We make warehouse trucks for a specialist market and sell them through dealers. Our customers want a driverless pallet stacker that can reach forward. It moves pallets between floor places, low racks and conveyors whose fronts are closed down to the floor. Some stations have a cross-beam over the work place. Nobody rides on the truck, but people walk around it, so it must satisfy ISO 3691-4.

It works indoors on dry or damp concrete, at 5 to 40 °C, with short ramps between halls. It finds its own way and charges itself. Dealers' technicians service it with hand tools and parts they can order anywhere. We expect to sell 120 a year.

| Need | Target or limit |
|---|---|
| Load | 1000 kg, centred 600 mm ahead of the fork face |
| Pallet | 800 x 1200 mm, EN 13698-1, entered from the 800 mm side; openings 100 mm high, 72 to 300 mm from its middle |
| Fork height | at least 1600 mm |
| Forward reach | at least 800 mm |
| Under the cross-beam | lifting gear below 1700 mm with forks up to 800 mm |
| Leaning the load back | at least 3° |
| Travelling size | 3000 long, 1400 wide, 2100 mm high at most |
| Mass with battery | 2500 kg at most |
| Stability at full reach | no tipping below 1500 kg |
| Speed | 1.5 m/s empty; lifting 0.1 m/s laden |
| Ramp | holds on 8% laden, at a friction of 0.3 |
| Energy | 48 V, 8 h at a mean of 1.5 kW |
| Works cost | about €45,000 |

The designer's answer:

**Where the load stands**

The load sets the layout. While the truck travels I want the load's weight between the wheels. At a closed conveyor I want it ahead of everything that stands on the floor.

A counterbalanced truck is the obvious candidate. At the limits, 3000 mm less 1200 mm of fork leaves 1800 mm of body. With the front axle 300 mm behind the fork face, the load sits 900 mm ahead of it, and the truck's own 2500 kg about 750 mm behind. That leaves some 780 kg on a rear wheel 1250 mm back. At a friction of 0.3 it holds 2.3 kN, and an 8% ramp asks for 2.7 kN. I would have to drive or brake the front wheels too. Legs under the forks are lighter, but they run into the closed conveyor.

So two legs straddle the pallet, 880 mm apart, which leaves 40 mm a side. The mast rolls along them. Drawn in, the load's centre is 128 mm behind the load axle; run out by 900 mm, it is 772 mm ahead. A fixed mast with a scissor reach is the other way, but 800 mm more lever would about double the carriage's roller forces.

At full reach I estimate that the truck restores with 1710 kg·m, so it tips at 1710 / 0.772 = 2200 kg. Five ballast plates at the rear, 90 kg in all, give about 230 kg of that.

Each leg is a rolled mast channel, 160 x 60 x 18, open inward as the rollers' track. The 300 mm load wheel sits outside it, between the channel's back and a 20 mm plate. Roller and wheel are 82 mm apart sideways, so the leg is twisted. A folded 8 mm shell closes the channel into a box against that.

**Lifting under the beam**

A one-stage mast reaches 1600 mm only if its rail is about 2080 mm tall, because the upper roller stands 425 mm over the fork's top. The navigation lidar must see over the mast, and nothing would be left for it under 2100 mm.

With two stages the rails end at 1470 mm. In a plain two-stage mast the inner stage rises from the start, and with forks at 800 mm it would stand at 1827 mm, over the beam's limit. I therefore give the inner mast its own cylinder, which raises the forks 830 mm through two pulleys and leaf chains before the inner mast moves. At 800 mm the highest point is the pulley hood, at 1526 mm.

Pressure sets the sequence, without a sequence valve. With estimated weights, the free-lift cylinder (bore 80) carries 1280 kg at double force: 25 kN / 5027 mm² = 50 bar. The two mast plungers (40 mm) carry 1510 kg: 14.8 kN / 2513 mm² = 59 bar. The first moves first.

The plungers push 960 mm behind the load's centre. With the moving weights that makes 11 kNm, which rollers 380 mm apart take with 15 kN each. I use sealed 123.6 mm mast rollers there and on the reach carriage, and 107.6 mm ones on the fork carriage. A small roller in each stub takes side thrust on the channel's web, and shims set its play.

The forks hang on a 55 mm shaft, and two 50 mm plungers push them out 330 mm below it, from 2° down to 4° up. Load and forks need about 6.9 kNm; at 70 bar the plungers give 27.5 kN x 0.33 m = 9.1 kNm. Each fork is 100 x 55 in 42CrMo4, bent hot, then quenched and tempered. Through the tilt bar's two screw holes, 4.9 kN x 627 mm makes about 75 MPa, and the inside of the heel sees about as much.

One 3 kW pump serves lift, reach and tilt; electric screws would need a motor and a brake for each. The reach cylinder (50/35) keeps its rod side under pressure, so it pushes with the rod's area: 962 mm² x 70 bar = 6.7 kN. Even up an 8% ramp, rolling 1830 kg would need only about 2 kN.

**Three wheels on a ramp**

The load wheels can't swivel, so the truck must turn about a point on their axle. Two fixed driven wheels at the rear would scrub sideways. One steered drive wheel, turning 95° each way, does it with a single traction gearbox, which also serves the cost.

The drive is bolted rigidly to the frame, so nearly all of the rear axle's load gives it grip. The castors beside it are outriggers on springs of 0.7 kN that bottom after 10 mm. That leaves an estimated 12.8 kN on the drive wheel, laden with the mast in.

- Speed: 3000 rpm / 24.08 on a 240 mm wheel gives 1.57 m/s.
- Holding: 16 Nm x 24.08 / 0.12 m = 3.2 kN at the brake, and 3.8 kN of grip. An 8% ramp needs 2.4 kN.
- Steering at a standstill: 0.7 x 12.8 kN x 94 / 4 mm = 210 Nm. The servo gives 1.27 x 40 x 6 x 0.85 = 260 Nm.

**Eyes and lines**

Two safety scanners look out of slots at the rear corners, and a third looks forward under the forks. The legs shade that one, so an ultrasonic sensor in each nose watches the floor ahead of its leg. This costs speed: forks first, the truck is held to 0.3 m/s. Stop buttons drop two contactors in series.

Hoses and leads pass the bulkhead under the battery and roll in an energy chain of radius 60 to the reach carriage. A second chain, of radius 75, hangs behind the mast's ties. From there a tilt hose and a network lead run over the chain pulleys, clamped at both ends. The traction motor turns with the steering, so its leads hang free above it.

**Building 120 a year**

No press tool pays at this volume. Most plates and the covers are laser-cut, and folded where needed. For that I keep to straight bends and put threads straight into the plates. Rails are sawn from rolled channel, and their tracks stay unpainted. Stubs, pins, hubs and pulleys are turned. The valve block is milled aluminium, with its cavities finished in one set-up.

Drive gearbox, slewing bearing, cylinders, pump, battery, controllers and sensors are bought. Load wheels run on 6208 bearings and pulleys on 6406, which any dealer can get.

The frame is welded and painted first, then gets its wheels, castors and ballast. The drive comes in from the rear and is lowered as one unit. The complete mast rolls into the legs from the front, and bolted noses shut them. Forks, hydraulics, battery and cabinet follow. For service the door hangs on hooks once it is unscrewed, and the forks come off with the carriage still in the mast.

**The check**

- Load: forks 75 MPa, so 225 at the triple load of ISO 2330, where 42CrMo4 this thick yields at about 650; lift 59 bar against a relief of 75. Met by calculation; to be tested.
- Pallet: met. Forks lie 180 to 280 mm from the middle, and lowered they fill 10 to 65 mm of the opening.
- Fork height: met, 1765 mm.
- Reach: met, 900 mm. Fully out, the fork face is less than 1 mm ahead of the noses' screw heads, so a pallet for a closed conveyor must be picked up a little short of the shanks.
- Cross-beam: met by calculation with warm oil, 1526 mm. To be tested at the full 17 l/min with cold oil: if the way to the free-lift cylinder costs more than the 9 bar between the two stages, the inner mast rises too early. For VG 32 oil at 5 °C that is to be expected: about 3 m of DN8 hose lose some 5 bar a metre. They must be wider, or the oil thinner.
- Leaning back: met, 4°.
- Size: met. 2660 mm long (2690 leaned back), 1232 over the side lamps, 1900 high.
- Mass: 1800 kg is my estimate for the class, but adding up the pieces gives about 2040. Either is inside the limit; to be weighed.
- Stability: about 2200 kg by estimate; to be tested.
- Speed: met body first, 1.57 m/s; missed forks first, where it is held to 0.3. A question to the buyer: is that enough, if the truck makes its long runs body first? Lifting is met by calculation with warm oil: over 2513 mm², 15 l/min would give 99 mm/s, a hair too little before any leakage. The pump therefore delivers 17 l/min, which gives 113 mm/s and takes 1.7 kW at 59 bar, before losses. That leaves 16 bar below the relief for hoses and valves. At 5 °C the hoses alone would take about that much, so a cold truck misses the speed until it has the wider hoses or the thinner oil.
- Ramp: met by calculation with the mast drawn in; to be tested. Missed with the mast fully out: about 3.7 kN is left on the drive wheel, which grips with 1.1 kN against 2.4. A laden truck can slide there, so it mustn't reach out on a ramp. A safety-rated slope sensor on the control panel blocks reaching out on a slope, and the safety controller blocks driving with the mast out altogether; the angle at which the sensor trips is to be tested. No station may lie at the edge of a ramp, where the load wheels stand on the slope before the truck tilts.
- Energy: 51.2 V x 280 Ah = 14.3 kWh against 12. Met by a new battery if the mean of 1.5 kW holds; aged to 80% it gives 11.5, a miss, so it must be larger or charged between jobs. The contacts for that are in the left wall; their station isn't in the model yet.
- Damp, 5 to 40 °C: not shown. The electrics' protection classes and the cabinet's heat need working out.
- Service: missed for the tyres, which need a press; dealers must get complete wheels. Sources for slewing bearing and cylinders are still to be named.
- ISO 3691-4: to be assessed, with the safety functions' performance levels and the scanners' fields for the braking distance.
- Cost: not costed; the parts must be priced against the €45,000 before release. The single drive, the one pump, the laser-cut plates and the rolled channels serve it.

design.py (build123d, millimetres) builds the pieces and their assembly, and ends with product, the parts list, where each made piece names the folder of its shop programs. Its other words: bodies: what moves as one, the first standing still; joins: how the copies of a body hold; joints: a tree, each at 0 in the pose drawn; stops: copies that meet at the end of a range; couples: gears, screws, belts and cables; followers: pushed along until they touch; rolls: how it runs on the floor; springs: their two ends; cables: drawn only; order: each copy with the way it comes from, and how far; show: about six seconds of the product at work; along: threaded on before the wire is fixed; carries: the load of its use; yearly: how many are made in a year; spec: the ratings, loads, sizes and flows of such a product; drives: what moves each axis; tools: tool points with their payload; unit: two parts of one bought reducer or screw. Part 1 of 7:

FILE: design.py
"""Driverless reach stacker, 1000 kg: one steered drive wheel, a moving two-stage mast with full free lift, tilting forks.

X runs from the rear face to the fork tips, Y to the left, Z up from the floor. Plates keep the floor as their height datum.
"""
import math
from functools import cache
from itertools import combinations

from build123d import *


# Frame
BODY_Y = 580  # half the width of frame and legs
FRAME_Z = 62
BULK_X, BULK_T, BULK_TOP, BULK_BEVEL = 635, 10, 1408, 40
BULK_FRONT = BULK_X + BULK_T
SIDE_X, CAP_X, CAP_T, CAP_Z = 435, 410, 6, 1320
DECK_Z, DECK_T = 190, 20
DECK_TOP = DECK_Z + DECK_T
TAIL_X, TAIL_T, TAIL_Y = 4, 20, 400  # rear plate
SIGHT_X, SIGHT_Y = 620, 270  # bulkhead sides and rear plate are slotted this far for the scanners' rays
ENTRY_Y, ENTRY_Z, ENTRY_WINDOW, ENTRY_PLATE, ENTRY_BOLTS = 118, 152, (92, 80), (126, 96, 10), (110, 50)  # where the lines pass the bulkhead
BALLAST_X, BALLAST_Y, BALLAST_SIZE, BALLAST_PLATES, BALLAST_BOLTS = 230, -440, (240, 240, 40), 5, (-70, 70)

# Legs and load wheels
CHANNEL = (160, 60, 18)  # depth, flange, wall of reach channels and outer rails
AXLE_X, AXLE_Z = 2178, 150
LEG_Y, LEG_END = 500, 2333  # back of the reach channel: 880 between the legs, for a Euro pallet of 800, EN 13698-1
SHELL_T, SHELL_R, SHELL_Y, SHELL_END, WEB_T = 8, 10, 470, 2020, 12
LEG_TOP = AXLE_Z + CHANNEL[0] / 2 + SHELL_T
GUARD_X, GUARD_Z, GUARD_T = 1915, (40, 220), 20
NOSE_T, NOSE_BOLTS = 12, ((-9, -71), (-9, 71), (90, -71), (90, 31))  # from the channel's back and the axle
SONAR, SONAR_Y, SONAR_Z, SONAR_BOLT_Y = (13, 27, 21), LEG_Y + 20, 80, 12  # an ultrasonic transducer looks ahead through each nose
CONDUIT, CONDUIT_X, CONDUIT_Y, SONAR_WAY_X = (15, 2, 3), (BULK_X - 5, 2270), 453, 590  # the tube for its lead under the channel, and the lead's hole in the deck
CONDUIT_Z = AXLE_Z - CHANNEL[0] / 2 - CONDUIT[0] / 2
WHEEL_D, HUB_D, WHEEL_W, WHEEL_Y, HUB_RECESS = 300, 270, 72, (LEG_Y + BODY_Y) / 2, 6
TYRE_PRESS = 0.09  # the tyres' steel bands are 0.4 tight on their wheels and are drawn this tight
AXLE_D, AXLE_TIP, AXLE_HEAD, AXLE_PCD = 40, 25, 8, 60
AXLE_SEAT, AXLE_TIP_L = 14, 12  # the tip's seat in the channel's web is blind, because a side roller runs on the other face
WHEEL_BEARING = (40, 80, 18)  # 6208
WHEEL_BEARING_Y = WHEEL_W / 2 - HUB_RECESS - WHEEL_BEARING[2] / 2
AXLE_SHIM = (40, 50, 1)  # DIN 988, picked from 0.1 to 2 thick to suit the welded gap
AXLE_SPACER = BODY_Y - WHEEL_Y - WHEEL_W / 2 + HUB_RECESS - AXLE_SHIM[2] - 0.2
CASTOR_X, CASTOR_Y, CASTOR_TRAIL, CASTOR_D, CASTOR_HUB, CASTOR_STEM = 397, 450, 35, 130, 85, 25

# The truck stands on the drive wheel and the load wheels. The castors are outriggers: each yields to a spring of 0.7 kN and bottoms after BUMP
BUMP, COLUMN_D, COLUMN_THREADS, GUIDE_BUSH = 10, 35, (CASTOR_STEM + 4, 34), (35.1, 39, 30)
SLEEVE_D, SLEEVE_SPIGOT, SLEEVE_SEAT, SLEEVE_TOP, SPRING_CAP_T = 76, 70, 260, 410, 10
SPRING_WIRE, SPRING_D, SPRING_COILS, SPRING_FREE, SPRING_Z = 7, 56, 6, 100, DECK_Z - BUMP
SPRING_L = SLEEVE_SEAT - SPRING_Z

# Battery bay
BAY_END, BAY_TOP, BAY_T, BAY_FLOOR_T = 995, 925, 4, 10
BAY_X, BAY_Z = (BULK_FRONT + BAY_END) / 2, LEG_TOP + BAY_FLOOR_T
LEDGE, LID_BOLT_X, LID_LIP = (300, 30, 8), 120, 20
LEDGE_Y = BODY_Y - BAY_T - LEDGE[1] / 2
BATTERY, BATTERY_BOLTS, BATTERY_FOOT = (300, 790, 580), (200, 840), 5
CHARGE_Z, CHARGE_BOSS, CHARGE_BOLTS, CONTACT, CONTACT_Z, CONTACT_BOLT_X = 450, (130, 80), (154, 90), (120, 25, 10), 22, 40
CHARGE_FLANGE, BLOCK_T, BLOCK_R, CONTACT_POST, LUG_PALM, LUG_REACH = (172, 108), 10, 8, (20, 21), 2.5, 18
ISOLATOR_X, ISOLATOR_Z, ISOLATOR_NECK, ISOLATOR_BOLTS = 720, 740, 50, 56  # on the left wall
HANDLE, HANDLE_BOLT_X, LID_HANDLE_Y, DOOR_HANDLE = (100, 34), 60, 470, (300, 800)  # mouth of the recessed handles, and their places

DRIVE_X, DRIVE_D, DRIVE_W, RIM_D, RIM_WEB, RIM_PILOT, WHEEL_PCD = 390, 240, 96, 190, (5, 25), 60, 100
DRIVE_Z = DRIVE_D / 2
CASE_TOP, CASE_D, BEVEL_Y, BEVEL_TOP, HELICAL_RATIO, BEVEL_RATIO = 305, 236, 80, 297, 4.3, 5.6
MOTOR_L, MOTOR_PCD, MOTOR_FLANGE = 280, 160, 172
MODULE, RING_TEETH, PINION_TEETH, BACKLASH, GEAR_W = 3, 108, 18, 0.2, 36
MESH_R = MODULE * (RING_TEETH + PINION_TEETH) / 2
STEER_ANGLE, STEER_FLANGE, STEER_PCD, STEER_PILOT, STEER_L = 180, 90, 100, 80, 120  # a planetary gearbox of size 90
STEER_SHAFT, STEER_SHOULDER, KEY = 22, 12, (6, 6, 28)  # its shaft is as long as the pinion is wide, and begins this far from the flange
STEER_RATIO, STEER_CARRIER, SERVO_L, SERVO_SHAFT = 40, (20, 40), 110, 14  # its two stages together, the heights of its output carrier, and the 60 mm servo motor on it
SERVO_ROOM, SERVO_STACK, STATOR_D, ROTOR_D, AIR_GAP = (14, 96), (30, 80), 54, 30, 0.5  # 1.27 Nm, which 40:1 and the ring's 6:1 make 260 at an efficiency of 85%
KEYWAY = STEER_SHAFT / 2 + 2.8
ENCODER_ANGLE, ENCODER_D, ENCODER_PCD, ENCODER_PILOT, ENCODER_SHAFT = 140, 58, 48, (36, 10), (10, 20)  # the usual clamping flange of a 58 mm encoder
ENCODER_FLOOR, ENCODER_GEAR_W, ENCODER_HUB, ENCODER_PIN, ENCODER_PIN_Z = 5, 10, (24, 19), 3, 14.5  # it stands in a well of the drive plate, on a floor this thick
SLEW_BORE, SLEW_H, SLEW_STEP, SLEW_SINK, SLEW_INNER_PCD, SLEW_OUTER_PCD = 180, 40, 3, 11, 214, 272
FLANGE_D, FLANGE_H, FLANGE_FLOOR, CASE_PCD = 296, 30, 18, 208
PILOT_H, PILOT_PLAY, SLEW_PILOTS = 4, 0.06, (188, 246)  # case, flange, slewing ring, plate and both pinions are centred one on the next
SLEW_Z = CASE_TOP + FLANGE_H
PLATE_Z, PLATE_T = SLEW_Z + SLEW_H + SLEW_STEP, 20
PLATE_TOP = PLATE_Z + PLATE_T
PIER_Y, PIER_L, PIER_T, PIER_BOLTS = 230, 200, 25, (-75, 0, 75)  # the two piers that carry the drive plate

# Guide rollers, picked from graded sizes to suit the rolled tracks
ROLLER_BORE, ROLLER_W, BIG_ROLLER, SMALL_ROLLER, ROLLER_GAP = 60, 30, 123.6, 107.6, 47
STUB_COLLAR, STUB_COLLAR_D, STUB_SPIGOT, STUB_DEPTH, STUB_POCKET, STUB_DRAIN = 8, 72, 40, 10, (38, 24), 14
STUB_END = STUB_COLLAR + ROLLER_W
STUB_SEAT = STUB_DEPTH + 0.5  # blind in the inner rails, because the carriage's side rollers run on the web's other face
# A side roller in each stub runs on the channel's web. Shims of 0.5 to 4 under its cap set the play where the track is narrowest; legs and rails are welded on a gauge bar, parallel within 0.5
SIDE_ROLLER, SIDE_PIN_L, SIDE_PLAY, THRUST_SHIM, THRUST_T, THRUST_L, THRUST_SLOT, THRUST_PCD = (14, 30, 13.8), 32, 0.3, 2, 4.5, 20, (48, 14.4, 6), 49
THRUST_Z = STUB_END + THRUST_SHIM
SIDE_ROLLER_Z = ROLLER_GAP - SIDE_PLAY - SIDE_ROLLER[1] / 2

# Reach carriage
MAST_X, MAST_Y, MAST_TOP, RAIL_CAP_T = 1380, LEG_Y - 90, 1470, 12
MAST_Z = AXLE_Z - CHANNEL[0] / 2
REACH, REACH_X, REACH_T, REACH_ROLLERS = (-150, 750), (810, 1570), 25, (865, 1510)
PAN_T, PAN_FRONT, PAN_TONGUE = 20, 1330, (1455, 100)  # the fork carriage's roller plates come down past its front edge
PAN_TOP = MAST_Z + PAN_T
LUG_H, LUG_T, LUG_GAP, PIN_D = 45, 15, 30, 25
RAM_Y, RAM_Z, RAM_X, RAM_SHUT = 222, PAN_TOP + LUG_H, TAIL_X + TAIL_T + LUG_H, 1060
RAM_EYE_X = RAM_X + RAM_SHUT - REACH[0]

# Mast
MAST_REAR = MAST_X - CHANNEL[0] / 2
EYE_T, EYE_X, EYE_Z = 15, 1205, 470
LOW_TIE_Z, LOW_TIE_T, MID_TIE_Z, MID_TIE_T = (250, 540), 20, (820, 990), 25
LIFT_X, LIFT_Y, LIFT_D, LIFT_ROD, LIFT_TOP, COLLAR_Z, COLLAR_T = 1240, MAST_Y - 65, 60, 40, 1120, 889, 12
MAST_LIFT, MAST_ROLLERS = 870, (140, 520)
INNER_CHANNEL, INNER_TOP, INNER_TIE_T, INNER_TIE_H, INNER_TIES = (140, 55, 16), 1460, 15, 140, (350, 780)
INNER_Y = MAST_Y - CHANNEL[2] - ROLLER_GAP
INNER_REAR = MAST_X - INNER_CHANNEL[0] / 2
TIE_WELD = 4.5  # the ties stand back from the carriage rollers' track, so that a fillet of this leg fits on both their faces
INNER_TIE_X = INNER_REAR + INNER_CHANNEL[2] - TIE_WELD - 1.5
HEAD_X, HEAD_Y, HEAD_Z, HEAD_T, HEAD_TIE_T = 1160, MAST_Y - 22, (1125, 1425), 2, 20
HEAD_HOOK = (250, 20)  # half width and depth
SEAT_Z, SEAT_T, HEAD_BOLT_Y, HEAD_WAY, HEAD_SLOT, HEAD_GAP, HEAD_TIE_Z = 1250, 20, 220, (175, 1195), (110, 50), 6, 1130
FREE_X, FREE_D, FREE_Z, FREE_TOP, SHELF_T = 1410, 95, 450, 1020, 20  # free-lift cylinder
SHELF_Y, ANCHOR_SHELF_Y, ANCHOR_SHELF_Z = 195, 170, 890  # half widths of the two shelves, and the upper one's underside
RIB_T, RIB_Y, RIB_DEPTHS, RIB_FOOT = 12, 56, (72, 45), (120, 70)  # the ribs that join them: depth below and above, reach and height of the foot
FORK_LIFT = (-430, 400)
STOP_BLOCK, DOG_X, DOG_Z, DOG_HEAD = (70, 20, 40), 1372, 862, 24  # carriage stops, and the screw whose head meets them
PULLEY_Z, PULLEY_R, PULLEY_Y, CHAIN_Y, CHAIN_D, HOSE_Y, CROSSHEAD, CROSSHEAD_FLAT = 1290, 65, 63, 78, 14, 102, (36, 62), 26
PULLEY_BEARING, PULLEY_RIM, PULLEY_END = (30, 90, 23), 73, 112  # 6406
KEEPER_T, KEEPER_GAP, KEEPER_BOLT_Y = 3, 3, 40
KEEPER_R = PULLEY_RIM + KEEPER_GAP
ANCHOR_STUD, ANCHOR_HEAD, ANCHOR_NUT, SPLIT_PIN, SPLIT_PIN_Z = (-57, 30), 65, 10.8, (3.2, 25), -51  # from the face that the anchor stands on
LINE_CLAMP, LINE_CLAMP_BOLT_Y, LINE_CLAMP_Z, LINE_REACH = (56, 30, 40), 18, 797, 25  # the clamps at both ends of the lines that run over the pulleys, which lie this far from their base
SLACK_Y, SLACK_BOLT_Y, SLACK_ROLLER = 36, 23, (18, 85)  # slack-chain switches, and size and height of their rollers
SWITCH_Y, SWITCH_Z, SWITCH_REACH, ARM_T, GUSSET_T, HOSE_HOLE, LINE_HOLE = 218, 450, 136, 8, 15, 18, 22

# Fork carriage and forks
SHAFT_X, SHAFT_Z, SHAFT_D = 1550, 940, 55
CHEEK_X, CHEEK_Z, CHEEK_Y, CHEEK_T = (1468, 1597), (437, 1060), 330, 20
BAR_X, BAR_T, LOW_BAR_Z, TOP_BAR_Z, WIRE_EYE_Z = 1470, 20, (440, 690), 1005, 795
ANCHOR_X, ANCHOR_Z, ANCHOR_LUG, ANCHOR_LUG_Z = FREE_X + PULLEY_R + LINE_REACH, (780, 887), (42, 34, 25), 855  # the bar on edge by which the chains lift, and its lugs
CARRIER_X, CARRIER_T, FORK_ROLLERS = 1336, 25, (520, 920)
CARRIER_Y = INNER_Y - INNER_CHANNEL[2] - ROLLER_GAP
FORK_FACE, FORK_L, FORK_T, FORK_TOP, HEEL_R, TAPER_L, TIP_T, TIP_R = 1600, 1200, 55, 495, 65, 400, 30, 7
FORK_Y, FORK_W, FORK_EYE_D, SHANK_TOP, FORK_BUSH = 230, 100, 85, 920, (55.15, 60, 40)  # 20 mm clear of the blocks of a Euro pallet, EN 13698-1
EYE_BORE, TIP_TAPER, SHAFT_DOG = FORK_BUSH[1] - 0.03, (80, 20), (8.5, 6)  # the last: the point of the screws that lock the shaft
SENSOR_Y, SENSOR_D, SENSOR_L, SENSOR_SCREW_X, LEAD_HOLE = 20, 12, 45, 25, (11, 122)  # tip sensor, and the hole that passes its M8 plug
# The way for its lead in the fork's side, each cut as width, depth and rise over the neutral line; the cover begins this far from the tip and shuts this share of the heel
REBATE, GROOVE, LEAD_POCKET, POCKET_SPAN, COVER_START, COVERED = (26, 4, 0), (10, 10, 5), (14, 36, 3), (20, 80), 95, 0.7
COVER_BOLT_RISE, COVER_BOLT_COUNT, COVER_THREAD = -7, 7, 10
TILT, TILT_Y, TILT_Z, TILT_BAR, TILT_BOLTS, TILT_THREAD, TILT_FLANGE = (-2, 4), 155, 610, (25, 80), (-25, 25), 24, 72
PLUNGER_D, TILT_NOSE, TILT_STOP, LEVEL_Y, LEVEL_BOLT_Y = 50, 60, (20, 90), 90, 20  # the stop screw's shoulder, and the inclinometer
TILT_FACE, TILT_STROKE, TILT_PISTON = FORK_FACE - FORK_T - TILT_BAR[0], (-11.5, 22.8), (-62, -54)
FLAG, CAMERA_Z, CAMERA_BOLT_Y, GUARD_SHEET, HUB_Y, COLLAR_D = (6, 30), 495, 30, 4, 120, 80
COLLAR_L = CHEEK_Y - FORK_Y - FORK_W / 2 - 1
COLLAR_Y = CHEEK_Y - COLLAR_L / 2

# Cabinet, skirt and post
HOOD_T, HOOD_END, HOOD_Z, HOOD_CORNER, HOOD_BEVEL, SLOPE_Z, RETURN_Y = 2, 500, 287, 93, 38, 1216, 415
HOOD_TOP, HOOD_Y = BULK_TOP + HOOD_T, BODY_Y + 1  # the cabinet slides over the frame with 1 mm a side
HOOD_BOLT_X, HOOD_BOLT_Z = 452, (410, 1060)
SPEAKER_X, SPEAKER_Z, SPEAKER_BOLT_X, SPEAKER_BOLT_Z, SPEAKER_BOLTS, SPEAKER_T = 390, 1167, 400, (977, 1047), 54, 6
INDICATOR_Z, INDICATOR, INDICATOR_SLANT = 795, (70, 22), 17
DOOR_Y, DOOR_Z, DOOR_BOLT_Y, DOOR_BOLT_Z, FAN_Z, FAN_BOLTS = 455, (290, 1205), 437, (340, 670, 1000), 1060, 105
HOOK_Y, HOOK_Z, HOOK_H, HOOK_DROP = DOOR_Y + 4, 1110, 25, 12  # the door hangs on two hooks
ANTENNA_AT = (340, 250)  # on the roof, left of the post
STOP_AT, KEY_AT, RESET_AT, BUTTON_HOLE = (97, 380), (57, -240), (139, -240), 22.3  # X and Y on the console
SCREEN_X, SCREEN, SCREEN_BOLTS = 97, (156, 88), (184, 116)
SKIRT_T, BUMPER_T, LOW_BAND, HIGH_BAND, SKIRT_CORNER, SKIRT_BOLT_X, SKIRT_BOLT_Y, SKIRT_BOLT_Z = 4, 6, (60, 112), (185, 285), 95, 600, 300, (90, 262)
SCANNER_X, SCANNER_Y, SCANNER_BOLTS = 45, BODY_Y - 25, ((-22, -42), (22, -42))
SCANNER_GUARD_T, SCANNER_GUARD_Y, SCANNER_GUARD_R, SCANNER_NOTCH = 8, 14, 42, 12  # the corner plates over and under each rear scanner stand this far out of the bands' sides
FRONT_SCANNER, SCANNER_WAY = (1412, 55), (85, 300)  # on the reach pan, and the rear leads' holes in the deck
LAMP_X, LAMP_Y, LAMP_Z, LAMP_BOLT_X, LAMP_T = 452, BODY_Y - 70, 1432, 25, 3
POST_X, POST_W, POST_T, POST_TOP, POST_R, POST_BLEND, POST_GAP = 360, 150, 4, 1745, 12, 10, 4
GASKET_T, POST_FOOT_W, POST_FOOT_T, POST_PLAY, POST_CAP_T, LIDAR_LEAD_Y, LIDAR_LEAD_HOLE = 6, 110, 6, 0.5, 12, 54, 16
POST_BOLT_Y, POST_BOLT_Z, POST_FOOT_BOLTS, WINDOW, WINDOW_R, WINDOW_Z = 30, (1430, 1517), (90, 70), (62, 26), 6, 1665
YOKE_T, YOKE_X, YOKE_Y, YOKE_BOLT_Z, YOKE_BOLTS, LIDAR_Z, LIDAR_BOLTS, RADIO_BOLTS = 3, 47, 37, (1787, 1812), (64, 40), 1832, (48, 36), (120, 100)

# Hydraulics and electrics
PUMP_X, PUMP_Y, PUMP_Z, PUMP_REACH, PUMP_BOLT_Y, MOUNT_H, MOUNT_GRID, STAND_T = 220, 440, 650, 100, 41, 20, (150, 190), 8
MANIFOLD, MANIFOLD_Y, MANIFOLD_Z, VALVE_PITCH, VALVE_ROW, MANIFOLD_BOLTS = (160, 110, 70), 215, 600, 50, 25, (50, 90)
GALLERY_D, GALLERY_L, GALLERY_Z, CROSS_Z, PORT_DEPTH, PORT_STUD = 12.5, 137, 23, 48, (15, 19), 12
CAVITY = ((20, 14.5), (18.5, 27), (14, 39), (13.7, 46))  # diameter and depth of a cartridge cavity's thread M20 x 1.5, chamber, reamed seal bore and inlet
CAVITY_CONES = ((22.5, 0), (16, CAVITY[1][1]))  # diameter and depth at which the O-ring's seat and the nose seal's lead-in begin
PANEL, PANEL_Y, PANEL_Z, PANEL_BOLTS, PANEL_GAP = (480, 600, 8), 290, 1020, (440, 560), 15
PANEL_X = BULK_X - PANEL_GAP - PANEL[2]
BATTERY_WAY_Z, BATTERY_WAY = 883, (80, 40)
# Devices on the two panels: places from the panel's middle, seen from the rear, and their screw grids
INVERTERS, INVERTER_BOLTS = ((-100, -170), (110, -170)), (130, 180)
SERVO_AT, SERVO_BOLTS = (-130, 170), (80, 150)
CONVERTER_AT, CONVERTER_BOLTS = (10, 170), (80, 190)
CONTACTORS, CONTACTOR_BOLTS = ((100, 0), (-30, 0)), 76
FUSES, FUSE_BOLTS = ((205, 0), (-205, 0), (150, 170)), 100  # main, steering and converter
RELAY_AT, RELAY_BOLTS, RESISTOR_AT, RESISTOR_BOLTS = (97, 130), 56, (-130, 10), (35, 37)  # precharge
COMPUTER_AT, COMPUTER_BOLTS = (40, 170), (250, 130)
IMU_AT, IMU_BOLTS = (-170, 170), 56
SLOPE_SENSOR_AT = (-136, 105)  # straight over its socket on the safety controller
SONAR_UNIT_AT, SONAR_UNIT_BOLTS = (130, -190), 110
DIN_Y, DIN_L, DIN_BOLTS, SAFETY_X, ETHERNET_X, TERMINALS_X = -20, 400, 370, -100, 10, 110
BOARD_AT, BOARD, BOARD_BOLTS, BOARD_GAP, BOARD_R, STANDOFF_D = (-80, -190), (140, 90, 1.6), (130, 80), 10, 3, 4.2
REACH_WIRE, WIRE_EYE_X, LIFT_WIRE = (MAST_Y - 15, 170), 1050, (1350, CARRIER_T + 15 - CARRIER_Y)
# The energy chain of the reach stands upright between the lift cylinders: its fixed end under the bay floor, its lower run on the pan, its bend toward the forks
LOOP_Y, LOOP_ENDS, LOOP_LINK, LOOP_ROOM, LOOP_END_L, LOOP_BOLT_Y = -35, (990, 925), (80, 28), (68, 21), 40, 50
LOOP_Z = (LEG_TOP - LOOP_LINK[1] / 2, PAN_TOP + LOOP_LINK[1] / 2)
LOOP_R, LOOP_BEND = (LOOP_Z[0] - LOOP_Z[1]) / 2, LOOP_ENDS[1] + 5 + REACH[1] / 2
LOOP_LINES = {"scanner": (7, 29), "slack": (5, 21), "switch": (5, 14), "hub": (7, 6), "tilt": (10, -4), "lift": (14, -18), "height": (6, -29.5)}  # size, and place from the chain's middle
REACH_LEAD, PAN_TEE, TILT_TEE_Z, CROSSOVER_Z, CLIPS_Y, CLIP_REACH = (6, 39), (835, -215), 835, 262, (-140, -20), 18
# The energy chain of the mast hangs in a trough behind the ties: its fixed end on the middle tie, its moving end on the head tie
HANG_R, HANG_ENDS, HANG_BEND, HANG_LINK, HANG_ROOM, HANG_FOOT, HANG_BOLT_Y = 75, (MID_TIE_Z[1] - 45, HEAD_TIE_Z), 490, (52, 28), (38, 21), 6, 26
HANG_BASE = MAST_REAR - MID_TIE_T
HANG_X = HANG_BASE - HANG_FOOT - HANG_LINK[0] / 2
HEAD_LINE_Y, HANG_LINES = 182, {"slack": 15.5, "switch": 8, "hub": -0.5, "tilt": -12}  # where hose and lead pass the head tie, and the lines' places from the chain's middle
TROUGH_T, TROUGH_Z, TROUGH_PLAY, TROUGH_LIP, TROUGH_BOLTS = 2, (290, 935), 3, 30, (60, 605)
TROUGH_SPACER, HANG_STANDOFF = MID_TIE_T - LOW_TIE_T, INNER_REAR - HEAD_TIE_T - HANG_BASE
CLAMP_Y, CLAMP_Z, CLAMP_BOLTS, RISERS = 148, 900, ((-38, 0), (38, 0)), {"slack": -23, "switch": -11, "hub": 3, "tilt": 20}  # places of the lines that climb the mast, from the clamp's middle

# The cut edges of the panels, plates and rails that a hand meets are broken this much
EDGE_BREAK = 0.3

UP, DOWN, FORE, AFT, LEFT, RIGHT = (0, 0, 1), (0, 0, -1), (1, 0, 0), (-1, 0, 0), (0, 1, 0), (0, -1, 0)
SIDES = (1, -1)  # left, right
ADD, CUT = Mode.ADD, Mode.SUBTRACT
PITCH = {3: 0.5, 4: 0.7, 5: 0.8, 6: 1, 8: 1.25, 10: 1.5, 12: 1.75, 16: 2, 20: 2.5}
CLEAR = {3: 3.4, 4: 4.5, 5: 5.5, 6: 6.6, 8: 9, 10: 11, 12: 13.5, 16: 17.5, 20: 22}
POINT = 0.5 / math.tan(math.radians(59))  # height of a drill's point over its diameter
CONE = 0.5 / math.tan(math.radians(30))  # the same for a lead-in; 30 degrees


# ---------------------------------------------------------------- features

def facing(point, way=UP):
    """A place whose z points along way."""
    return Location(Plane(origin=point, x_dir=(0, way[0], 0) if way in (FORE, AFT) else FORE, z_dir=way))


def grid(width, height):
    return [(u * width / 2, v * height / 2) for u in (-1, 1) for v in (-1, 1)]


def polar(radius, angle):
    return radius * math.cos(math.radians(angle)), radius * math.sin(math.radians(angle))


def pitch_circle(diameter, count, first=0):
    return [polar(diameter / 2, first + 360 * k / count) for k in range(count)]


def level(points, z):
    return [(x, y, z) for x, y in points]


def block(xs, ys, zs, mode=ADD):
    with Locations((sum(xs) / 2, sum(ys) / 2, sum(zs) / 2)):
        Box(abs(xs[1] - xs[0]), abs(ys[1] - ys[0]), abs(zs[1] - zs[0]), mode=mode)


def slab(width, height, zs, radius, at=(0, 0), mode=ADD):
    """A box with rounded upright edges."""
    with BuildSketch(Plane.XY.offset(zs[0])) as outline:
        with Locations(at):
            RectangleRounded(width, height, radius)
    extrude(outline.sketch, zs[1] - zs[0], dir=UP, mode=mode)


def bosses(d, length, way, points):
    with Locations(*[facing(p, way) for p in points]):
        Cylinder(d / 2, length, align=(Align.CENTER, Align.CENTER, Align.MIN))


def holes(d, depth, way, points, point=False):
    """Holes into a face that looks along way."""
    with Locations(*[facing(p, way) for p in points]):
        Cylinder(d / 2, depth, align=(Align.CENTER, Align.CENTER, Align.MAX), mode=CUT)
        if point:
            with Locations((0, 0, -depth)):
                Cone(0, d / 2, d * POINT, align=(Align.CENTER, Align.CENTER, Align.MAX), mode=CUT)


def tapped(size, depth, way, points, pitch=None):
    """Blind threads, drilled three pitches deeper."""
    pitch = pitch or PITCH[size]
    holes(round(size - pitch + 0.01, 1), depth + 3 * pitch, way, points, point=True)
    holes(size, depth, way, points)


def countersunk(size, depth, points, z):
    """Seats for ISO 10642 screws in a face that looks up."""
    with Locations(*level(points, z)):
        CounterSinkHole(CLEAR[size] / 2, 1.12 * size, depth, 90)


def turned(*profile, place=Plane.XZ, mode=ADD):
    """Revolves (radius, height) points about the second axis of place."""
    with BuildSketch(place) as section:
        Polygon(*profile, align=None)
    revolve(section.sketch, Axis(place.origin, place.y_dir), mode=mode)


def bent(t, *points, radius=None):
    """The section of a folded sheet whose outside runs through points, with the metal to the left."""
    outer = [Vector(*p) for p in points]
    left = [Vector(0, 0, 1).cross(b - a).normalized() for a, b in zip(outer, outer[1:])]
    inner = [p + (m + n) * (t / (1 + m.dot(n))) for p, m, n in zip(outer, left[:1] + left, left + left[-1:])]
    with BuildSketch() as section:
        Polygon(*[(p.X, p.Y) for p in outer + inner[::-1]], align=None)
        for k in range(1, len(outer) - 1):
            convex = left[k - 1].cross(left[k]).Z > 0
            for corner, long in ((inner[k], not convex), (outer[k], convex)):
                fillet(section.vertices().sort_by_distance(corner)[0], (radius or t) + t * long)
    return section.sketch


def folded(t, *walls):
    """Sheet of thickness t round walls that are given anticlockwise by their inside corners; a shared edge becomes a bend of radius t."""
    walls = [[Vector(*p) for p in wall] for wall in walls]
    normals = [Face(Wire.make_polygon(wall)).normal_at() for wall in walls]
    flats = list(walls)
    for i, j in combinations(range(len(walls)), 2):
        shared = [p for p in walls[i] if any((p - q).length < 1e-6 for q in walls[j])]
        if len(shared) < 2:
            continue
        m, n, along = normals[i], normals[j], (shared[1] - shared[0]).normalized()
        centre, spans = shared[0] - (m + n) * (t / (1 + m.dot(n))), []
        for k, own, other in ((i, m, n), (j, n, m)):
            away, kept, cut = (own * own.dot(other) - other).normalized(), [], []
            for p, q in zip(flats[k], flats[k][1:] + flats[k][:1]):
                u, v = (p - centre).dot(away), (q - centre).dot(away)
                kept += [p] * (u > 0)
                if u * v < 0:
                    kept.append(p + (q - p) * (u / (u - v)))
                    cut.append((kept[-1] - centre).dot(along))
            flats[k] = kept
            spans.append(sorted(cut))
        start, end = (centre + along * s for s in (max(s[0] for s in spans), min(s[-1] for s in spans)))
        edge = Face(Wire.make_polygon([start + m * t, end + m * t, end + m * 2 * t, start + m * 2 * t]))
        revolve(edge, Axis(centre, m.cross(n)), m.get_angle(n))
    for flat, normal in zip(flats, normals):
        extrude(Face(Wire.make_polygon(flat)), t, dir=normal)


def break_ends(bar):
    """Chamfers the two sawn ends of a bar along z."""
    chamfer([edge for face in bar.faces().filter_by(Axis.Z) for edge in face.edges()], EDGE_BREAK)


def break_edges(sheet, size):
    """Chamfers the cut edges of a flat or folded sheet on both its faces, but for the tiny steps beside a bend. A size of 0 leaves them as cut."""
    beside, skin, cut = {}, list(sheet.faces().sort_by(SortBy.AREA)[-2:]), []
    for face in sheet.faces():
        for edge in face.edges():
            beside.setdefault(edge, []).append(face)
    for face in skin:
        for edge in face.edges():
            for other in [f for f in beside[edge] if f not in skin]:
                if face.normal_at(edge @ 0.5).dot(other.normal_at(edge @ 0.5)) > 0.999:
                    skin.append(other)
                elif edge.length > 25 * size:
                    cut.append(edge)
    if size:
        chamfer(cut, size)


def channel(depth, flange, wall):
    """A rolled channel with its back on the x axis."""
    with BuildSketch() as section:
        Rectangle(depth, flange, align=(Align.CENTER, Align.MIN))
        with Locations((0, wall)):
            Rectangle(depth - 2 * wall, flange, align=(Align.CENTER, Align.MIN), mode=CUT)
    return section.sketch


def cut_teeth(teeth, width):
    """Cuts the gaps between involute teeth of 20 degrees into a blank; a tooth stands on +x."""
    pitch_r = MODULE * teeth / 2
    base_r, out_r, root_r = pitch_r * math.cos(math.radians(20)), pitch_r + 1.1 * MODULE, pitch_r - 1.25 * MODULE
    involute = lambda r: math.tan(a := math.acos(min(base_r / r, 1))) - a
    half = lambda r: 180 / teeth - math.degrees((math.pi * MODULE / 2 - BACKLASH) / (2 * pitch_r) + involute(pitch_r) - involute(r))
    low = max(base_r, root_r)
    flank = [low + (out_r - low) * share for share in (0, 0.2, 0.4, 0.7, 1)]
    edges = [Edge.make_three_point_arc(*[polar(r, s * half(r)) for s in (-1, 0, 1)]) for r in (root_r, out_r)]
    for s in SIDES:
        edges += [Edge.make_three_point_arc(*[polar(r, s * half(r)) for r in arc]) for arc in (flank[:3], flank[2:])]
        if low > root_r:
            edges.append(Edge.make_line(polar(root_r, s * half(low)), polar(low, s * half(low))))
    with BuildSketch() as gaps:
        with PolarLocations(0, teeth, 180 / teeth):
            add(Face(Wire.combine(edges)[0]))
    extrude(gaps.sketch, width, dir=UP, mode=CUT)


def nipples(way, points):
    """Hose nipples on a bought hydraulic unit."""
    bosses(19, 6, way, points)
    bosses(13, 18, way, points)


def sockets(d, z, points):
    """Keyed round sockets on the face of a bought device."""
    bosses(d, 12, UP, level(points, z))
    holes(d - 3, 8, UP, level(points, z + 12))
    for x, y in points:
        block((x - 0.8, x + 0.8), (y + d / 2 - 2.5, y + d / 2 - 1), (z + 4, z + 12))


def fins(width, height, zs, count):
    for k in range(count):
        x = width * ((k + 0.5) / count - 0.5)
        block((x - 1.5, x + 1.5), (-height / 2, height / 2), zs)


# ---------------------------------------------------------------- frame

def make_bulkhead(edge=EDGE_BREAK):
    with BuildPart() as part:
        with BuildSketch(Plane.YZ) as outline:
            with Locations((0, FRAME_Z)):
                Rectangle(2 * BODY_Y, BULK_TOP - FRAME_Z, align=(Align.CENTER, Align.MIN))
            chamfer(outline.vertices().group_by(Axis.Y)[-1], BULK_BEVEL + 1)
            with Locations((RAM_Y, RAM_Z)):
                SlotOverall(110, 80, rotation=90, mode=CUT)
            with Locations((ENTRY_Y, ENTRY_Z)):
                RectangleRounded(*ENTRY_WINDOW, 10, mode=CUT)
            with Locations((0, BATTERY_WAY_Z)):
                SlotOverall(*BATTERY_WAY, mode=CUT)
            with Locations(*[(s * CONDUIT_Y, CONDUIT_Z) for s in SIDES]):
                Rectangle(CONDUIT[0] + 2, CONDUIT[0] + 2, mode=CUT)
        extrude(amount=BULK_T)
        holes(8, BULK_T, AFT, [(0, s * PANEL_Y + y, PANEL_Z + z) for s in SIDES for y, z in grid(*PANEL_BOLTS)])
        holes(8, BULK_T, AFT, [(0, MANIFOLD_Y + y, MANIFOLD_Z + z) for y, z in grid(*MANIFOLD_BOLTS)])
        holes(5, BULK_T, AFT, [(0, y, z) for y, z in around(REACH_WIRE, WIRE_FEET) + around((ENTRY_Y, ENTRY_Z), grid(*ENTRY_BOLTS))])
        break_edges(part.part, edge)
    return part.part


def sight_slot(plane, end):
    """Opens a plate between the skirt's bands, from its edge at the plane's origin to end"""
    with BuildSketch(plane) as slot:
        with Locations((0, (LOW_BAND[1] + HIGH_BAND[0]) / 2)):
            RectangleRounded(2 * end, HIGH_BAND[0] - LOW_BAND[1], 15)
    extrude(slot.sketch, TAIL_T, both=True, mode=CUT)


def make_bulkhead_side(edge=EDGE_BREAK):
    with BuildPart() as part:
        block((0, BULK_X - SIDE_X), (-BULK_T / 2, BULK_T / 2), (FRAME_Z, CAP_Z))
        sight_slot(Plane.XZ, SIGHT_X - SIDE_X)
        holes(6, BULK_T, LEFT, [(HOOD_BOLT_X - SIDE_X, BULK_T / 2, z) for z in HOOD_BOLT_Z])
        holes(8, BULK_T, LEFT, [(SKIRT_BOLT_X - SIDE_X, BULK_T / 2, z) for z in SKIRT_BOLT_Z])
        break_edges(part.part, edge)
    return part.part


def make_bulkhead_cap(edge=EDGE_BREAK):
    """Top of the bulkhead; its tongue carries the post."""
    drop, tongue_x, tongue_y = CAP_Z - BULK_TOP, POST_X - POST_W / 2 - 10 - BULK_X, 110
    half = [(BODY_Y, drop), (BODY_Y, -BULK_BEVEL), (BODY_Y - BULK_BEVEL, 0)]
    with BuildPart() as part:
        with BuildSketch(Plane.YZ):
            add(bent(CAP_T, *half, *[(-y, z) for y, z in half[::-1]], radius=8))
        extrude(amount=CAP_X - BULK_X)
        block((tongue_x, CAP_X - BULK_X), (-tongue_y, tongue_y), (-CAP_T, 0))
        holes(40, CAP_T, UP, [(POST_X - BULK_X, 0, 0)])
        holes(6, CAP_T, UP, [(POST_X - BULK_X + x, y, 0) for x, y in grid(*POST_FOOT_BOLTS)])
        holes(6, CAP_T, UP, [(LAMP_X - BULK_X + x, y, 0) for x, y in grid(2 * LAMP_BOLT_X, 2 * LAMP_Y)])
        holes(12, CAP_T, UP, [(LAMP_X - BULK_X, s * LAMP_Y, 0) for s in SIDES])
        break_edges(part.part, edge)
    return part.part


def make_deck(edge=EDGE_BREAK):
    """Carries castors, drive piers, pump, ballast and scanners"""
    rear, half = TAIL_X + TAIL_T - DRIVE_X, BODY_Y - BULK_T
    with BuildPart() as part:
        with BuildSketch() as outline:
            with Locations((rear, 0)):
                Rectangle(BULK_X - DRIVE_X - rear, 2 * half, align=(Align.MIN, Align.CENTER))
            chamfer(outline.vertices().group_by(Axis.X)[0], 70)
            Circle(178, mode=CUT)
            with Locations(*[(CASTOR_X - DRIVE_X, s * CASTOR_Y) for s in SIDES]):
                Circle(SLEEVE_SPIGOT / 2 + 0.2, mode=CUT)
            with Locations((BULK_X - DRIVE_X, ENTRY_Y)):
                RectangleRounded(124, ENTRY_WINDOW[0] + 8, 15, mode=CUT)
            with Locations((RAM_X + sum(RAM_PORTS) / 2 - DRIVE_X, RAM_Y)):
                SlotCenterToCenter(RAM_PORTS[1] - RAM_PORTS[0], 40, mode=CUT)
        extrude(amount=DECK_T)
        top = lambda points: [(x - DRIVE_X, y, DECK_T) for x, y in points]
        holes(16, DECK_T, UP, top((BALLAST_X + x, BALLAST_Y) for x in BALLAST_BOLTS))
        holes(8, DECK_T, UP, top(MOUNTS))
        holes(CLEAR[5], DECK_T, UP, top(on(place, x, y)[:2] for place in SCANNERS[:2] for x, y in SCANNER_BOLTS))
        holes(HOSE_HOLE, DECK_T, UP, top(DECK_WAYS))
        break_edges(part.part, edge)
    return part.part


def make_rear_plate(edge=EDGE_BREAK):
    with BuildPart() as part:
        block((0, TAIL_T), (-TAIL_Y, TAIL_Y), (FRAME_Z, HIGH_BAND[1] - 2))
        for s in SIDES:
            sight_slot(Plane.YZ.shift_origin((0, s * TAIL_Y, 0)), TAIL_Y - SIGHT_Y)
        holes(8, TAIL_T, AFT, [(0, s * SKIRT_BOLT_Y, z) for s in SIDES for z in SKIRT_BOLT_Z])
        break_edges(part.part, edge)
    return part.part


def make_clevis_lug():
    """Pin hole on the z axis, foot LUG_H below it"""
    with BuildPart() as part:
        with BuildSketch():
            Circle(32)
            Rectangle(64, LUG_H, align=(Align.CENTER, Align.MAX))
            Circle(PIN_D / 2, mode=CUT)
        extrude(amount=LUG_T / 2, both=True)
    return part.part


def make_clevis_pin():
    """Head on z = 0, groove to DIN 471"""
    r, grip = PIN_D / 2 - 0.1, LUG_GAP + 2 * LUG_T + 0.4
    with BuildPart() as part:
        turned((0, 5), (15, 5), (16, 4), (16, 0), (r, 0), (r, -grip), (11.95, -grip), (11.95, -grip - 1.3), (r, -grip - 1.3), (r, -grip - 5), (r - 1, -grip - 6), (0, -grip - 6))
    return part.part


def make_ballast():
    with BuildPart() as part:
        slab(*BALLAST_SIZE[:2], (0, BALLAST_SIZE[2]), 20)
        holes(CLEAR[16], BALLAST_SIZE[2], DOWN, [(x, 0, 0) for x in BALLAST_BOLTS])
    return part.part


def make_reach_channel():
    """Along z from the bulkhead"""
    length = LEG_END - BULK_FRONT
    with BuildPart() as part:
        extrude(channel(*CHANNEL), length)
        break_ends(part.part)
        holes(AXLE_TIP, AXLE_SEAT, RIGHT, [(0, 0, AXLE_X - BULK_FRONT)])
        tapped(8, 16, UP, [(z, -y, length) for y, z in NOSE_BOLTS[:2]])
    return part.part


def make_lead_conduit():
    """Square tube, stitch-welded under the channel; it is straight and passes an M8 plug"""
    size, wall, r = CONDUIT
    with BuildPart() as part:
        with BuildSketch():
            RectangleRounded(size, size, r)
            RectangleRounded(size - 2 * wall, size - 2 * wall, r - wall, mode=CUT)
        extrude(amount=CONDUIT_X[1] - CONDUIT_X[0])
    return part.part


def make_leg_shell(edge=EDGE_BREAK):
    half = LEG_TOP - AXLE_Z
    with BuildPart() as part:
        with BuildSketch(Plane.YZ):
            add(bent(SHELL_T, (SHELL_Y - BODY_Y, -half), (0, -half), (0, half), (SHELL_Y - BODY_Y, half), radius=SHELL_R))
        extrude(amount=SHELL_END - WEB_T - BULK_FRONT)
        break_edges(part.part, edge)
    return part.part


def make_leg_web():
    """Shuts the shell and ties the wheel plate to the channel"""
    with BuildPart() as part:
        with BuildSketch(Plane.YZ) as outline:
            Rectangle(BODY_Y - LEG_Y, 2 * (LEG_TOP - AXLE_Z), align=(Align.MAX, Align.CENTER))
            fillet(outline.vertices().group_by(Axis.X)[-1], SHELL_R + SHELL_T)
        extrude(amount=-WEB_T)
    return part.part


def make_wheel_plate(edge=EDGE_BREAK):
    with BuildPart() as part:
        block((GUARD_X - AXLE_X, LEG_END - AXLE_X), (-GUARD_T / 2, GUARD_T / 2), [z - AXLE_Z for z in GUARD_Z])
        holes(AXLE_D, GUARD_T, LEFT, [(0, GUARD_T / 2, 0)])
        holes(8, GUARD_T, LEFT, [(x, GUARD_T / 2, z) for x, z in pitch_circle(AXLE_PCD, 4, 45)])
        tapped(8, 16, FORE, [(LEG_END - AXLE_X, 0, z) for _, z in NOSE_BOLTS[2:]])
        break_edges(part.part, edge)
    return part.part


def make_conduit_bush():
    """Pushed into the tube's end, which is z = 0, when the lead is in"""
    size, wall, r = CONDUIT
    with BuildPart() as part:
        slab(size - 2 * wall + 0.08, size - 2 * wall + 0.08, (-10, 0), r - wall + 0.04)
        slab(size - 1, size - 1, (0, 2), r)
        holes(6, 12, UP, [(0, 0, 2)])
    return part.part


def make_leg_nose(edge=EDGE_BREAK):
    """Shuts the channel and ties the wheel plate to it."""
    with BuildPart() as part:
        with BuildSketch(Plane.YZ) as outline:
            with Locations((-CHANNEL[1], GUARD_Z[0] - AXLE_Z)):
                Rectangle(BODY_Y + GUARD_T - LEG_Y + CHANNEL[1], LEG_TOP - GUARD_Z[0], align=Align.MIN)
            fillet(outline.vertices(), 8)
            with Locations((SONAR_Y - LEG_Y, SONAR_Z - AXLE_Z)):
                RectangleRounded(SONAR[0] + 1, SONAR[1] + 1, 3, mode=CUT)
        extrude(amount=NOSE_T / 2, both=True)
        holes(3, NOSE_T, FORE, [(NOSE_T / 2, SONAR_Y - LEG_Y + s * SONAR_BOLT_Y, SONAR_Z - AXLE_Z) for s in SIDES])
        holes(CLEAR[8], NOSE_T, FORE, [(NOSE_T / 2, y, z) for y, z in NOSE_BOLTS])
        break_edges(part.part, edge)
    return part.part


def make_load_wheel():
    """Two bearing seats, 0.02 tight on the turning outer rings."""
    r, w, seat = HUB_D / 2, WHEEL_W / 2, WHEEL_BEARING[1] / 2 - 0.01
    face = w - HUB_RECESS
    half = [(r, w - 1), (r - 1, w), (68, w), (62, face), (seat + 0.5, face), (seat, face - 0.5), (seat, face - WHEEL_BEARING[2]), (35, face - WHEEL_BEARING[2])]
    with BuildPart() as part:
        turned(*half, *[(x, -z) for x, z in half[::-1]])
    return part.part


def tyre(bore, d, width, edge):
    with BuildPart() as part:
        half = [(bore / 2, width / 2), (d / 2 - edge, width / 2), (d / 2, width / 2 - edge)]
        turned(*half, *[(r, -z) for r, z in half[::-1]])
    return part.part


def make_load_tyre():
    """Tread and steel band are drawn as one"""
    return tyre(HUB_D - TYRE_PRESS, WHEEL_D, WHEEL_W - 2, 4)


def make_load_axle():
    """Head on the wheel plate at z = 0, tip in the channel's web; the plate's hole is reamed in line with that seat after welding."""
    r, tip, span = AXLE_D / 2 - 0.02, AXLE_TIP / 2 - 0.05, BODY_Y + GUARD_T - LEG_Y
    end = span + AXLE_TIP_L
    with BuildPart() as part:
        turned((0, AXLE_HEAD), (38, AXLE_HEAD), (39, AXLE_HEAD - 1), (39, 0), (r, 0), (r, 3 - span), (r - 1, 2 - span), (tip, 2 - span), (tip, 1 - end), (tip - 1, -end), (0, -end))
        holes(CLEAR[8], AXLE_HEAD, DOWN, level(pitch_circle(AXLE_PCD, 4, 45), 0))
    return part.part


def sleeve(bore, d, length, edge=0.5):
    with BuildPart() as part:
        Cylinder(d / 2, length)
        Hole(bore / 2)
        if edge:
            chamfer(part.edges().filter_by(GeomType.CIRCLE), edge)
    return part.part


def make_axle_spacer():
    return sleeve(AXLE_D + 0.3, 50, AXLE_SPACER)


def make_bearing_spacer():
    return sleeve(AXLE_D + 0.3, 50, 2 * WHEEL_BEARING_Y - WHEEL_BEARING[2])


def make_guide_sleeve():
    """Welded into the deck by its spigot, well below its bush seats; the spring pushes on the floor of its pocket"""
    spigot, r, neck, pocket, seat, bore = SLEEVE_SPIGOT / 2, SLEEVE_D / 2, 26, SPRING_D / 2 + 2, GUIDE_BUSH[1] / 2 - 0.01, COLUMN_D / 2 + 1
    low, high = SLEEVE_SEAT + GUIDE_BUSH[2], SLEEVE_TOP - GUIDE_BUSH[2]
    with BuildPart() as part:
        turned((pocket + 1, DECK_Z), (spigot - 1, DECK_Z), (spigot, DECK_Z + 1), (spigot, DECK_TOP), (r, DECK_TOP), (r, low), (neck, low + 30), (neck, SLEEVE_TOP - 1), (neck - 1, SLEEVE_TOP),
               (seat + 0.5, SLEEVE_TOP), (seat, SLEEVE_TOP - 0.5), (seat, high), (bore, high), (bore, low), (seat, low), (seat, SLEEVE_SEAT + 0.5), (seat + 0.5, SLEEVE_SEAT), (pocket, SLEEVE_SEAT), (pocket, DECK_Z + 1))
    return part.part


def make_guide_column():
    """Screwed onto the castor's stem at z = 0; the screw in its top draws the spring down"""
    length = SLEEVE_TOP - SPRING_Z
    with BuildPart() as part:
        bosses(COLUMN_D, length, UP, [(0, 0, 0)])
        chamfer(part.edges().sort_by(Axis.Z)[-1], 0.5)
        tapped(16, COLUMN_THREADS[0], DOWN, [(0, 0, 0)])
        tapped(12, COLUMN_THREADS[1], UP, [(0, 0, length)])
    return part.part


def make_spring_cap():
    """Lands on the sleeve as the castor's lower stop"""
    return sleeve(CLEAR[12], 52, SPRING_CAP_T, 1)


def make_castor_spring():
    with BuildPart() as part:
        bosses(SPRING_D, SPRING_L, UP, [(0, 0, 0)])
        holes(SPRING_D - 2 * SPRING_WIRE, SPRING_L, DOWN, [(0, 0, 0)])
    return part.part


# ---------------------------------------------------------------- battery bay

def make_bay_floor(edge=EDGE_BREAK):
    with BuildPart() as part:
        Box(BAY_END - BULK_FRONT, 2 * BODY_Y, BAY_FLOOR_T, align=(Align.CENTER, Align.CENTER, Align.MIN))
        holes(10, BAY_FLOOR_T, DOWN, level(grid(*BATTERY_BOLTS), 0))
        holes(6, BAY_FLOOR_T, DOWN, level(around((LOOP_ENDS[0] - BAY_X, LOOP_Y), LOOP_BOLTS), 0))
        break_edges(part.part, edge)
    return part.part


def make_bay_wall(edge=EDGE_BREAK):
    x = BAY_END - BAY_X
    with BuildPart() as part:
        extrude(bent(BAY_T, (-x, -BODY_Y), (x, -BODY_Y), (x, BODY_Y), (-x, BODY_Y)), BAY_TOP - BAY_T - BAY_Z, dir=UP)
        with BuildSketch(Plane.XZ.offset(-BODY_Y)):  # window for the charging contacts
            with Locations((0, CHARGE_Z - BAY_Z)):
                RectangleRounded(CHARGE_BOSS[0] + 1, CHARGE_BOSS[1] + 1, BLOCK_R)
        extrude(amount=BAY_T, mode=CUT)
        holes(4, BAY_T, LEFT, [(u, BODY_Y, CHARGE_Z - BAY_Z + v) for u, v in grid(*CHARGE_BOLTS)])
        holes(ISOLATOR_NECK + 1, BAY_T, LEFT, [(ISOLATOR_X - BAY_X, BODY_Y, ISOLATOR_Z - BAY_Z)])
        holes(CLEAR[5], BAY_T, LEFT, [(ISOLATOR_X - BAY_X + u, BODY_Y, ISOLATOR_Z - BAY_Z + v) for u, v in grid(ISOLATOR_BOLTS, ISOLATOR_BOLTS)])
        break_edges(part.part, edge)
    return part.part

def make_lid_ledge():
    with BuildPart() as part:
        Box(*LEDGE, align=(Align.CENTER, Align.CENTER, Align.MAX))
        holes(5, LEDGE[2], UP, [(s * LID_BOLT_X, 0, 0) for s in SIDES])
    return part.part


def handle_windows(points):
    """In a sketch: mouths and screw holes for recessed handles"""
    with Locations(*points):
        RectangleRounded(HANDLE[0] + 1, HANDLE[1] + 1, 8)
        with Locations(*HANDLE_BOLTS):
            Circle(CLEAR[4] / 2)


def make_bay_lid(edge=EDGE_BREAK):
    """A lip stiffens its free rear edge"""
    rear, front, lip = BULK_FRONT + 2 * BAY_T - BAY_X, BAY_END - BAY_X, BODY_Y - BAY_T - 2
    with BuildPart() as part:
        folded(BAY_T,
               [(rear, lip, 0), (rear, -lip, 0), (rear, -BODY_Y, 0), (front, -BODY_Y, 0), (front, BODY_Y, 0), (rear, BODY_Y, 0)],
               [(rear, -lip, 0), (rear, lip, 0), (rear, lip, -LID_LIP), (rear, -lip, -LID_LIP)])
        fillet(part.edges().filter_by(Axis.Z).group_by(Axis.X)[-1], 2 * BAY_T)
        holes(CLEAR[5], BAY_T, DOWN, level(grid(2 * LID_BOLT_X, 2 * LEDGE_Y), 0))
        with BuildSketch():
            handle_windows([(0, s * LID_HANDLE_Y) for s in SIDES])
        extrude(amount=BAY_T, mode=CUT)
        break_edges(part.part, edge)
    return part.part


def make_contact_block():
    """Insulates the charging contacts; flange on the wall at z = 0"""
    with BuildPart() as part:
        slab(*CHARGE_FLANGE, (0, BLOCK_T), BLOCK_R)
        slab(*CHARGE_BOSS, (-BLOCK_T, 0), BLOCK_R)
        holes(CLEAR[4], BLOCK_T, DOWN, level(grid(*CHARGE_BOLTS), 0))
        holes(CLEAR[8], 2 * BLOCK_T, UP, level(grid(2 * CONTACT_BOLT_X, 2 * CONTACT_Z), BLOCK_T))
        holes(CONTACT_POST[0] + 0.5, 2 * BLOCK_T, UP, [(0, s * CONTACT_Z, BLOCK_T) for s in SIDES])
    return part.part


def make_charging_contact():
    with BuildPart() as part:
        Box(*CONTACT, align=(Align.CENTER, Align.CENTER, Align.MIN))
        holes(8, CONTACT[2], DOWN, [(k * CONTACT_BOLT_X, 0, 0) for k in (-1, 0, 1)])
    return part.part


def make_contact_post():
    """Carries the current through the block and stands 1 mm proud of it, so that bar, post and lug are clamped copper on copper"""
    return sleeve(CLEAR[8], *CONTACT_POST)


# ---------------------------------------------------------------- drive and steering

def make_drive_rim():
    r, w = RIM_D / 2, DRIVE_W / 2
    with BuildPart() as part:
        turned((r, 1 - w), (r, w - 1), (r - 1, w), (84, w), (80, RIM_WEB[1]), (RIM_PILOT / 2 + 1, RIM_WEB[1]), (RIM_PILOT / 2, RIM_WEB[1] - 1), (RIM_PILOT / 2, RIM_WEB[0]), (76, RIM_WEB[0]), (84, -w), (r - 1, -w))
        holes(CLEAR[12], RIM_WEB[1] - RIM_WEB[0], UP, level(pitch_circle(WHEEL_PCD, 6), RIM_WEB[1]))
        holes(10, RIM_WEB[1] - RIM_WEB[0], UP, level(pitch_circle(WHEEL_PCD, 2, 90), RIM_WEB[1]))  # extraction holes
    return part.part


def make_drive_tyre():
    """Tread and steel band are drawn as one"""
    return tyre(RIM_D - TYRE_PRESS, DRIVE_D, DRIVE_W - 2, 6)


def make_drive_flange():
    """Hangs the gearbox in the slewing ring: its lip fits over the case, and its spigot into the toothed ring."""
    lip, spigot, bore, r, dish = (CASE_D + PILOT_PLAY) / 2, (SLEW_PILOTS[1] - PILOT_PLAY) / 2, MOTOR_FLANGE / 2 + 0.5, FLANGE_D / 2, CASE_PCD / 2 + 11
    top = FLANGE_H + PILOT_H
    with BuildPart() as part:
        turned((lip + 0.5, -PILOT_H), (lip + 10, -PILOT_H), (lip + 10, 0), (r, 0), (r, FLANGE_H), (spigot, FLANGE_H), (spigot, top - 0.5), (spigot - 0.5, top), (dish, top), (dish, FLANGE_FLOOR),
               (bore + 0.5, FLANGE_FLOOR), (bore, FLANGE_FLOOR - 0.5), (bore, 1), (bore + 1, 0), (lip, 0), (lip, 0.5 - PILOT_H))
        holes(CLEAR[10], FLANGE_FLOOR, DOWN, level(pitch_circle(CASE_PCD, 8, 22.5), 0))
        holes(10, FLANGE_H, DOWN, level(pitch_circle(SLEW_OUTER_PCD, 8, 22.5), 0))
    return part.part


def make_pinion_blank():
    with BuildPart() as part:
        bosses(MODULE * (PINION_TEETH + 2), GEAR_W, UP, [(0, 0, 0)])
        holes(STEER_SHAFT, GEAR_W, DOWN, [(0, 0, 0)])
        chamfer(part.edges().filter_by(GeomType.CIRCLE).sort_by(SortBy.RADIUS)[:2], 0.5)
    return part.part


def make_steering_pinion():
    with BuildPart() as part:
        add(make_pinion_blank())
        cut_teeth(PINION_TEETH, GEAR_W)
        block((0, KEYWAY), (-KEY[0] / 2, KEY[0] / 2), (0, GEAR_W), CUT)  # keyway to DIN 6885
    return part.part


def make_pinion_washer():
    return sleeve(CLEAR[8], 32, 4)


def make_encoder_blank():
    with BuildPart() as part:
        bosses(MODULE * (PINION_TEETH + 2), ENCODER_GEAR_W, UP, [(0, 0, 0)])
        bosses(*ENCODER_HUB, UP, [(0, 0, 0)])
        holes(ENCODER_SHAFT[0], ENCODER_HUB[1], DOWN, [(0, 0, 0)])
    return part.part


def make_encoder_pinion():
    """A spring pin through hub and shaft turns it and keeps it on."""
    with BuildPart() as part:
        add(make_encoder_blank())
        cut_teeth(PINION_TEETH, ENCODER_GEAR_W)
        holes(ENCODER_PIN, ENCODER_HUB[0], FORE, [(ENCODER_HUB[0] / 2, 0, ENCODER_PIN_Z)])
    return part.part
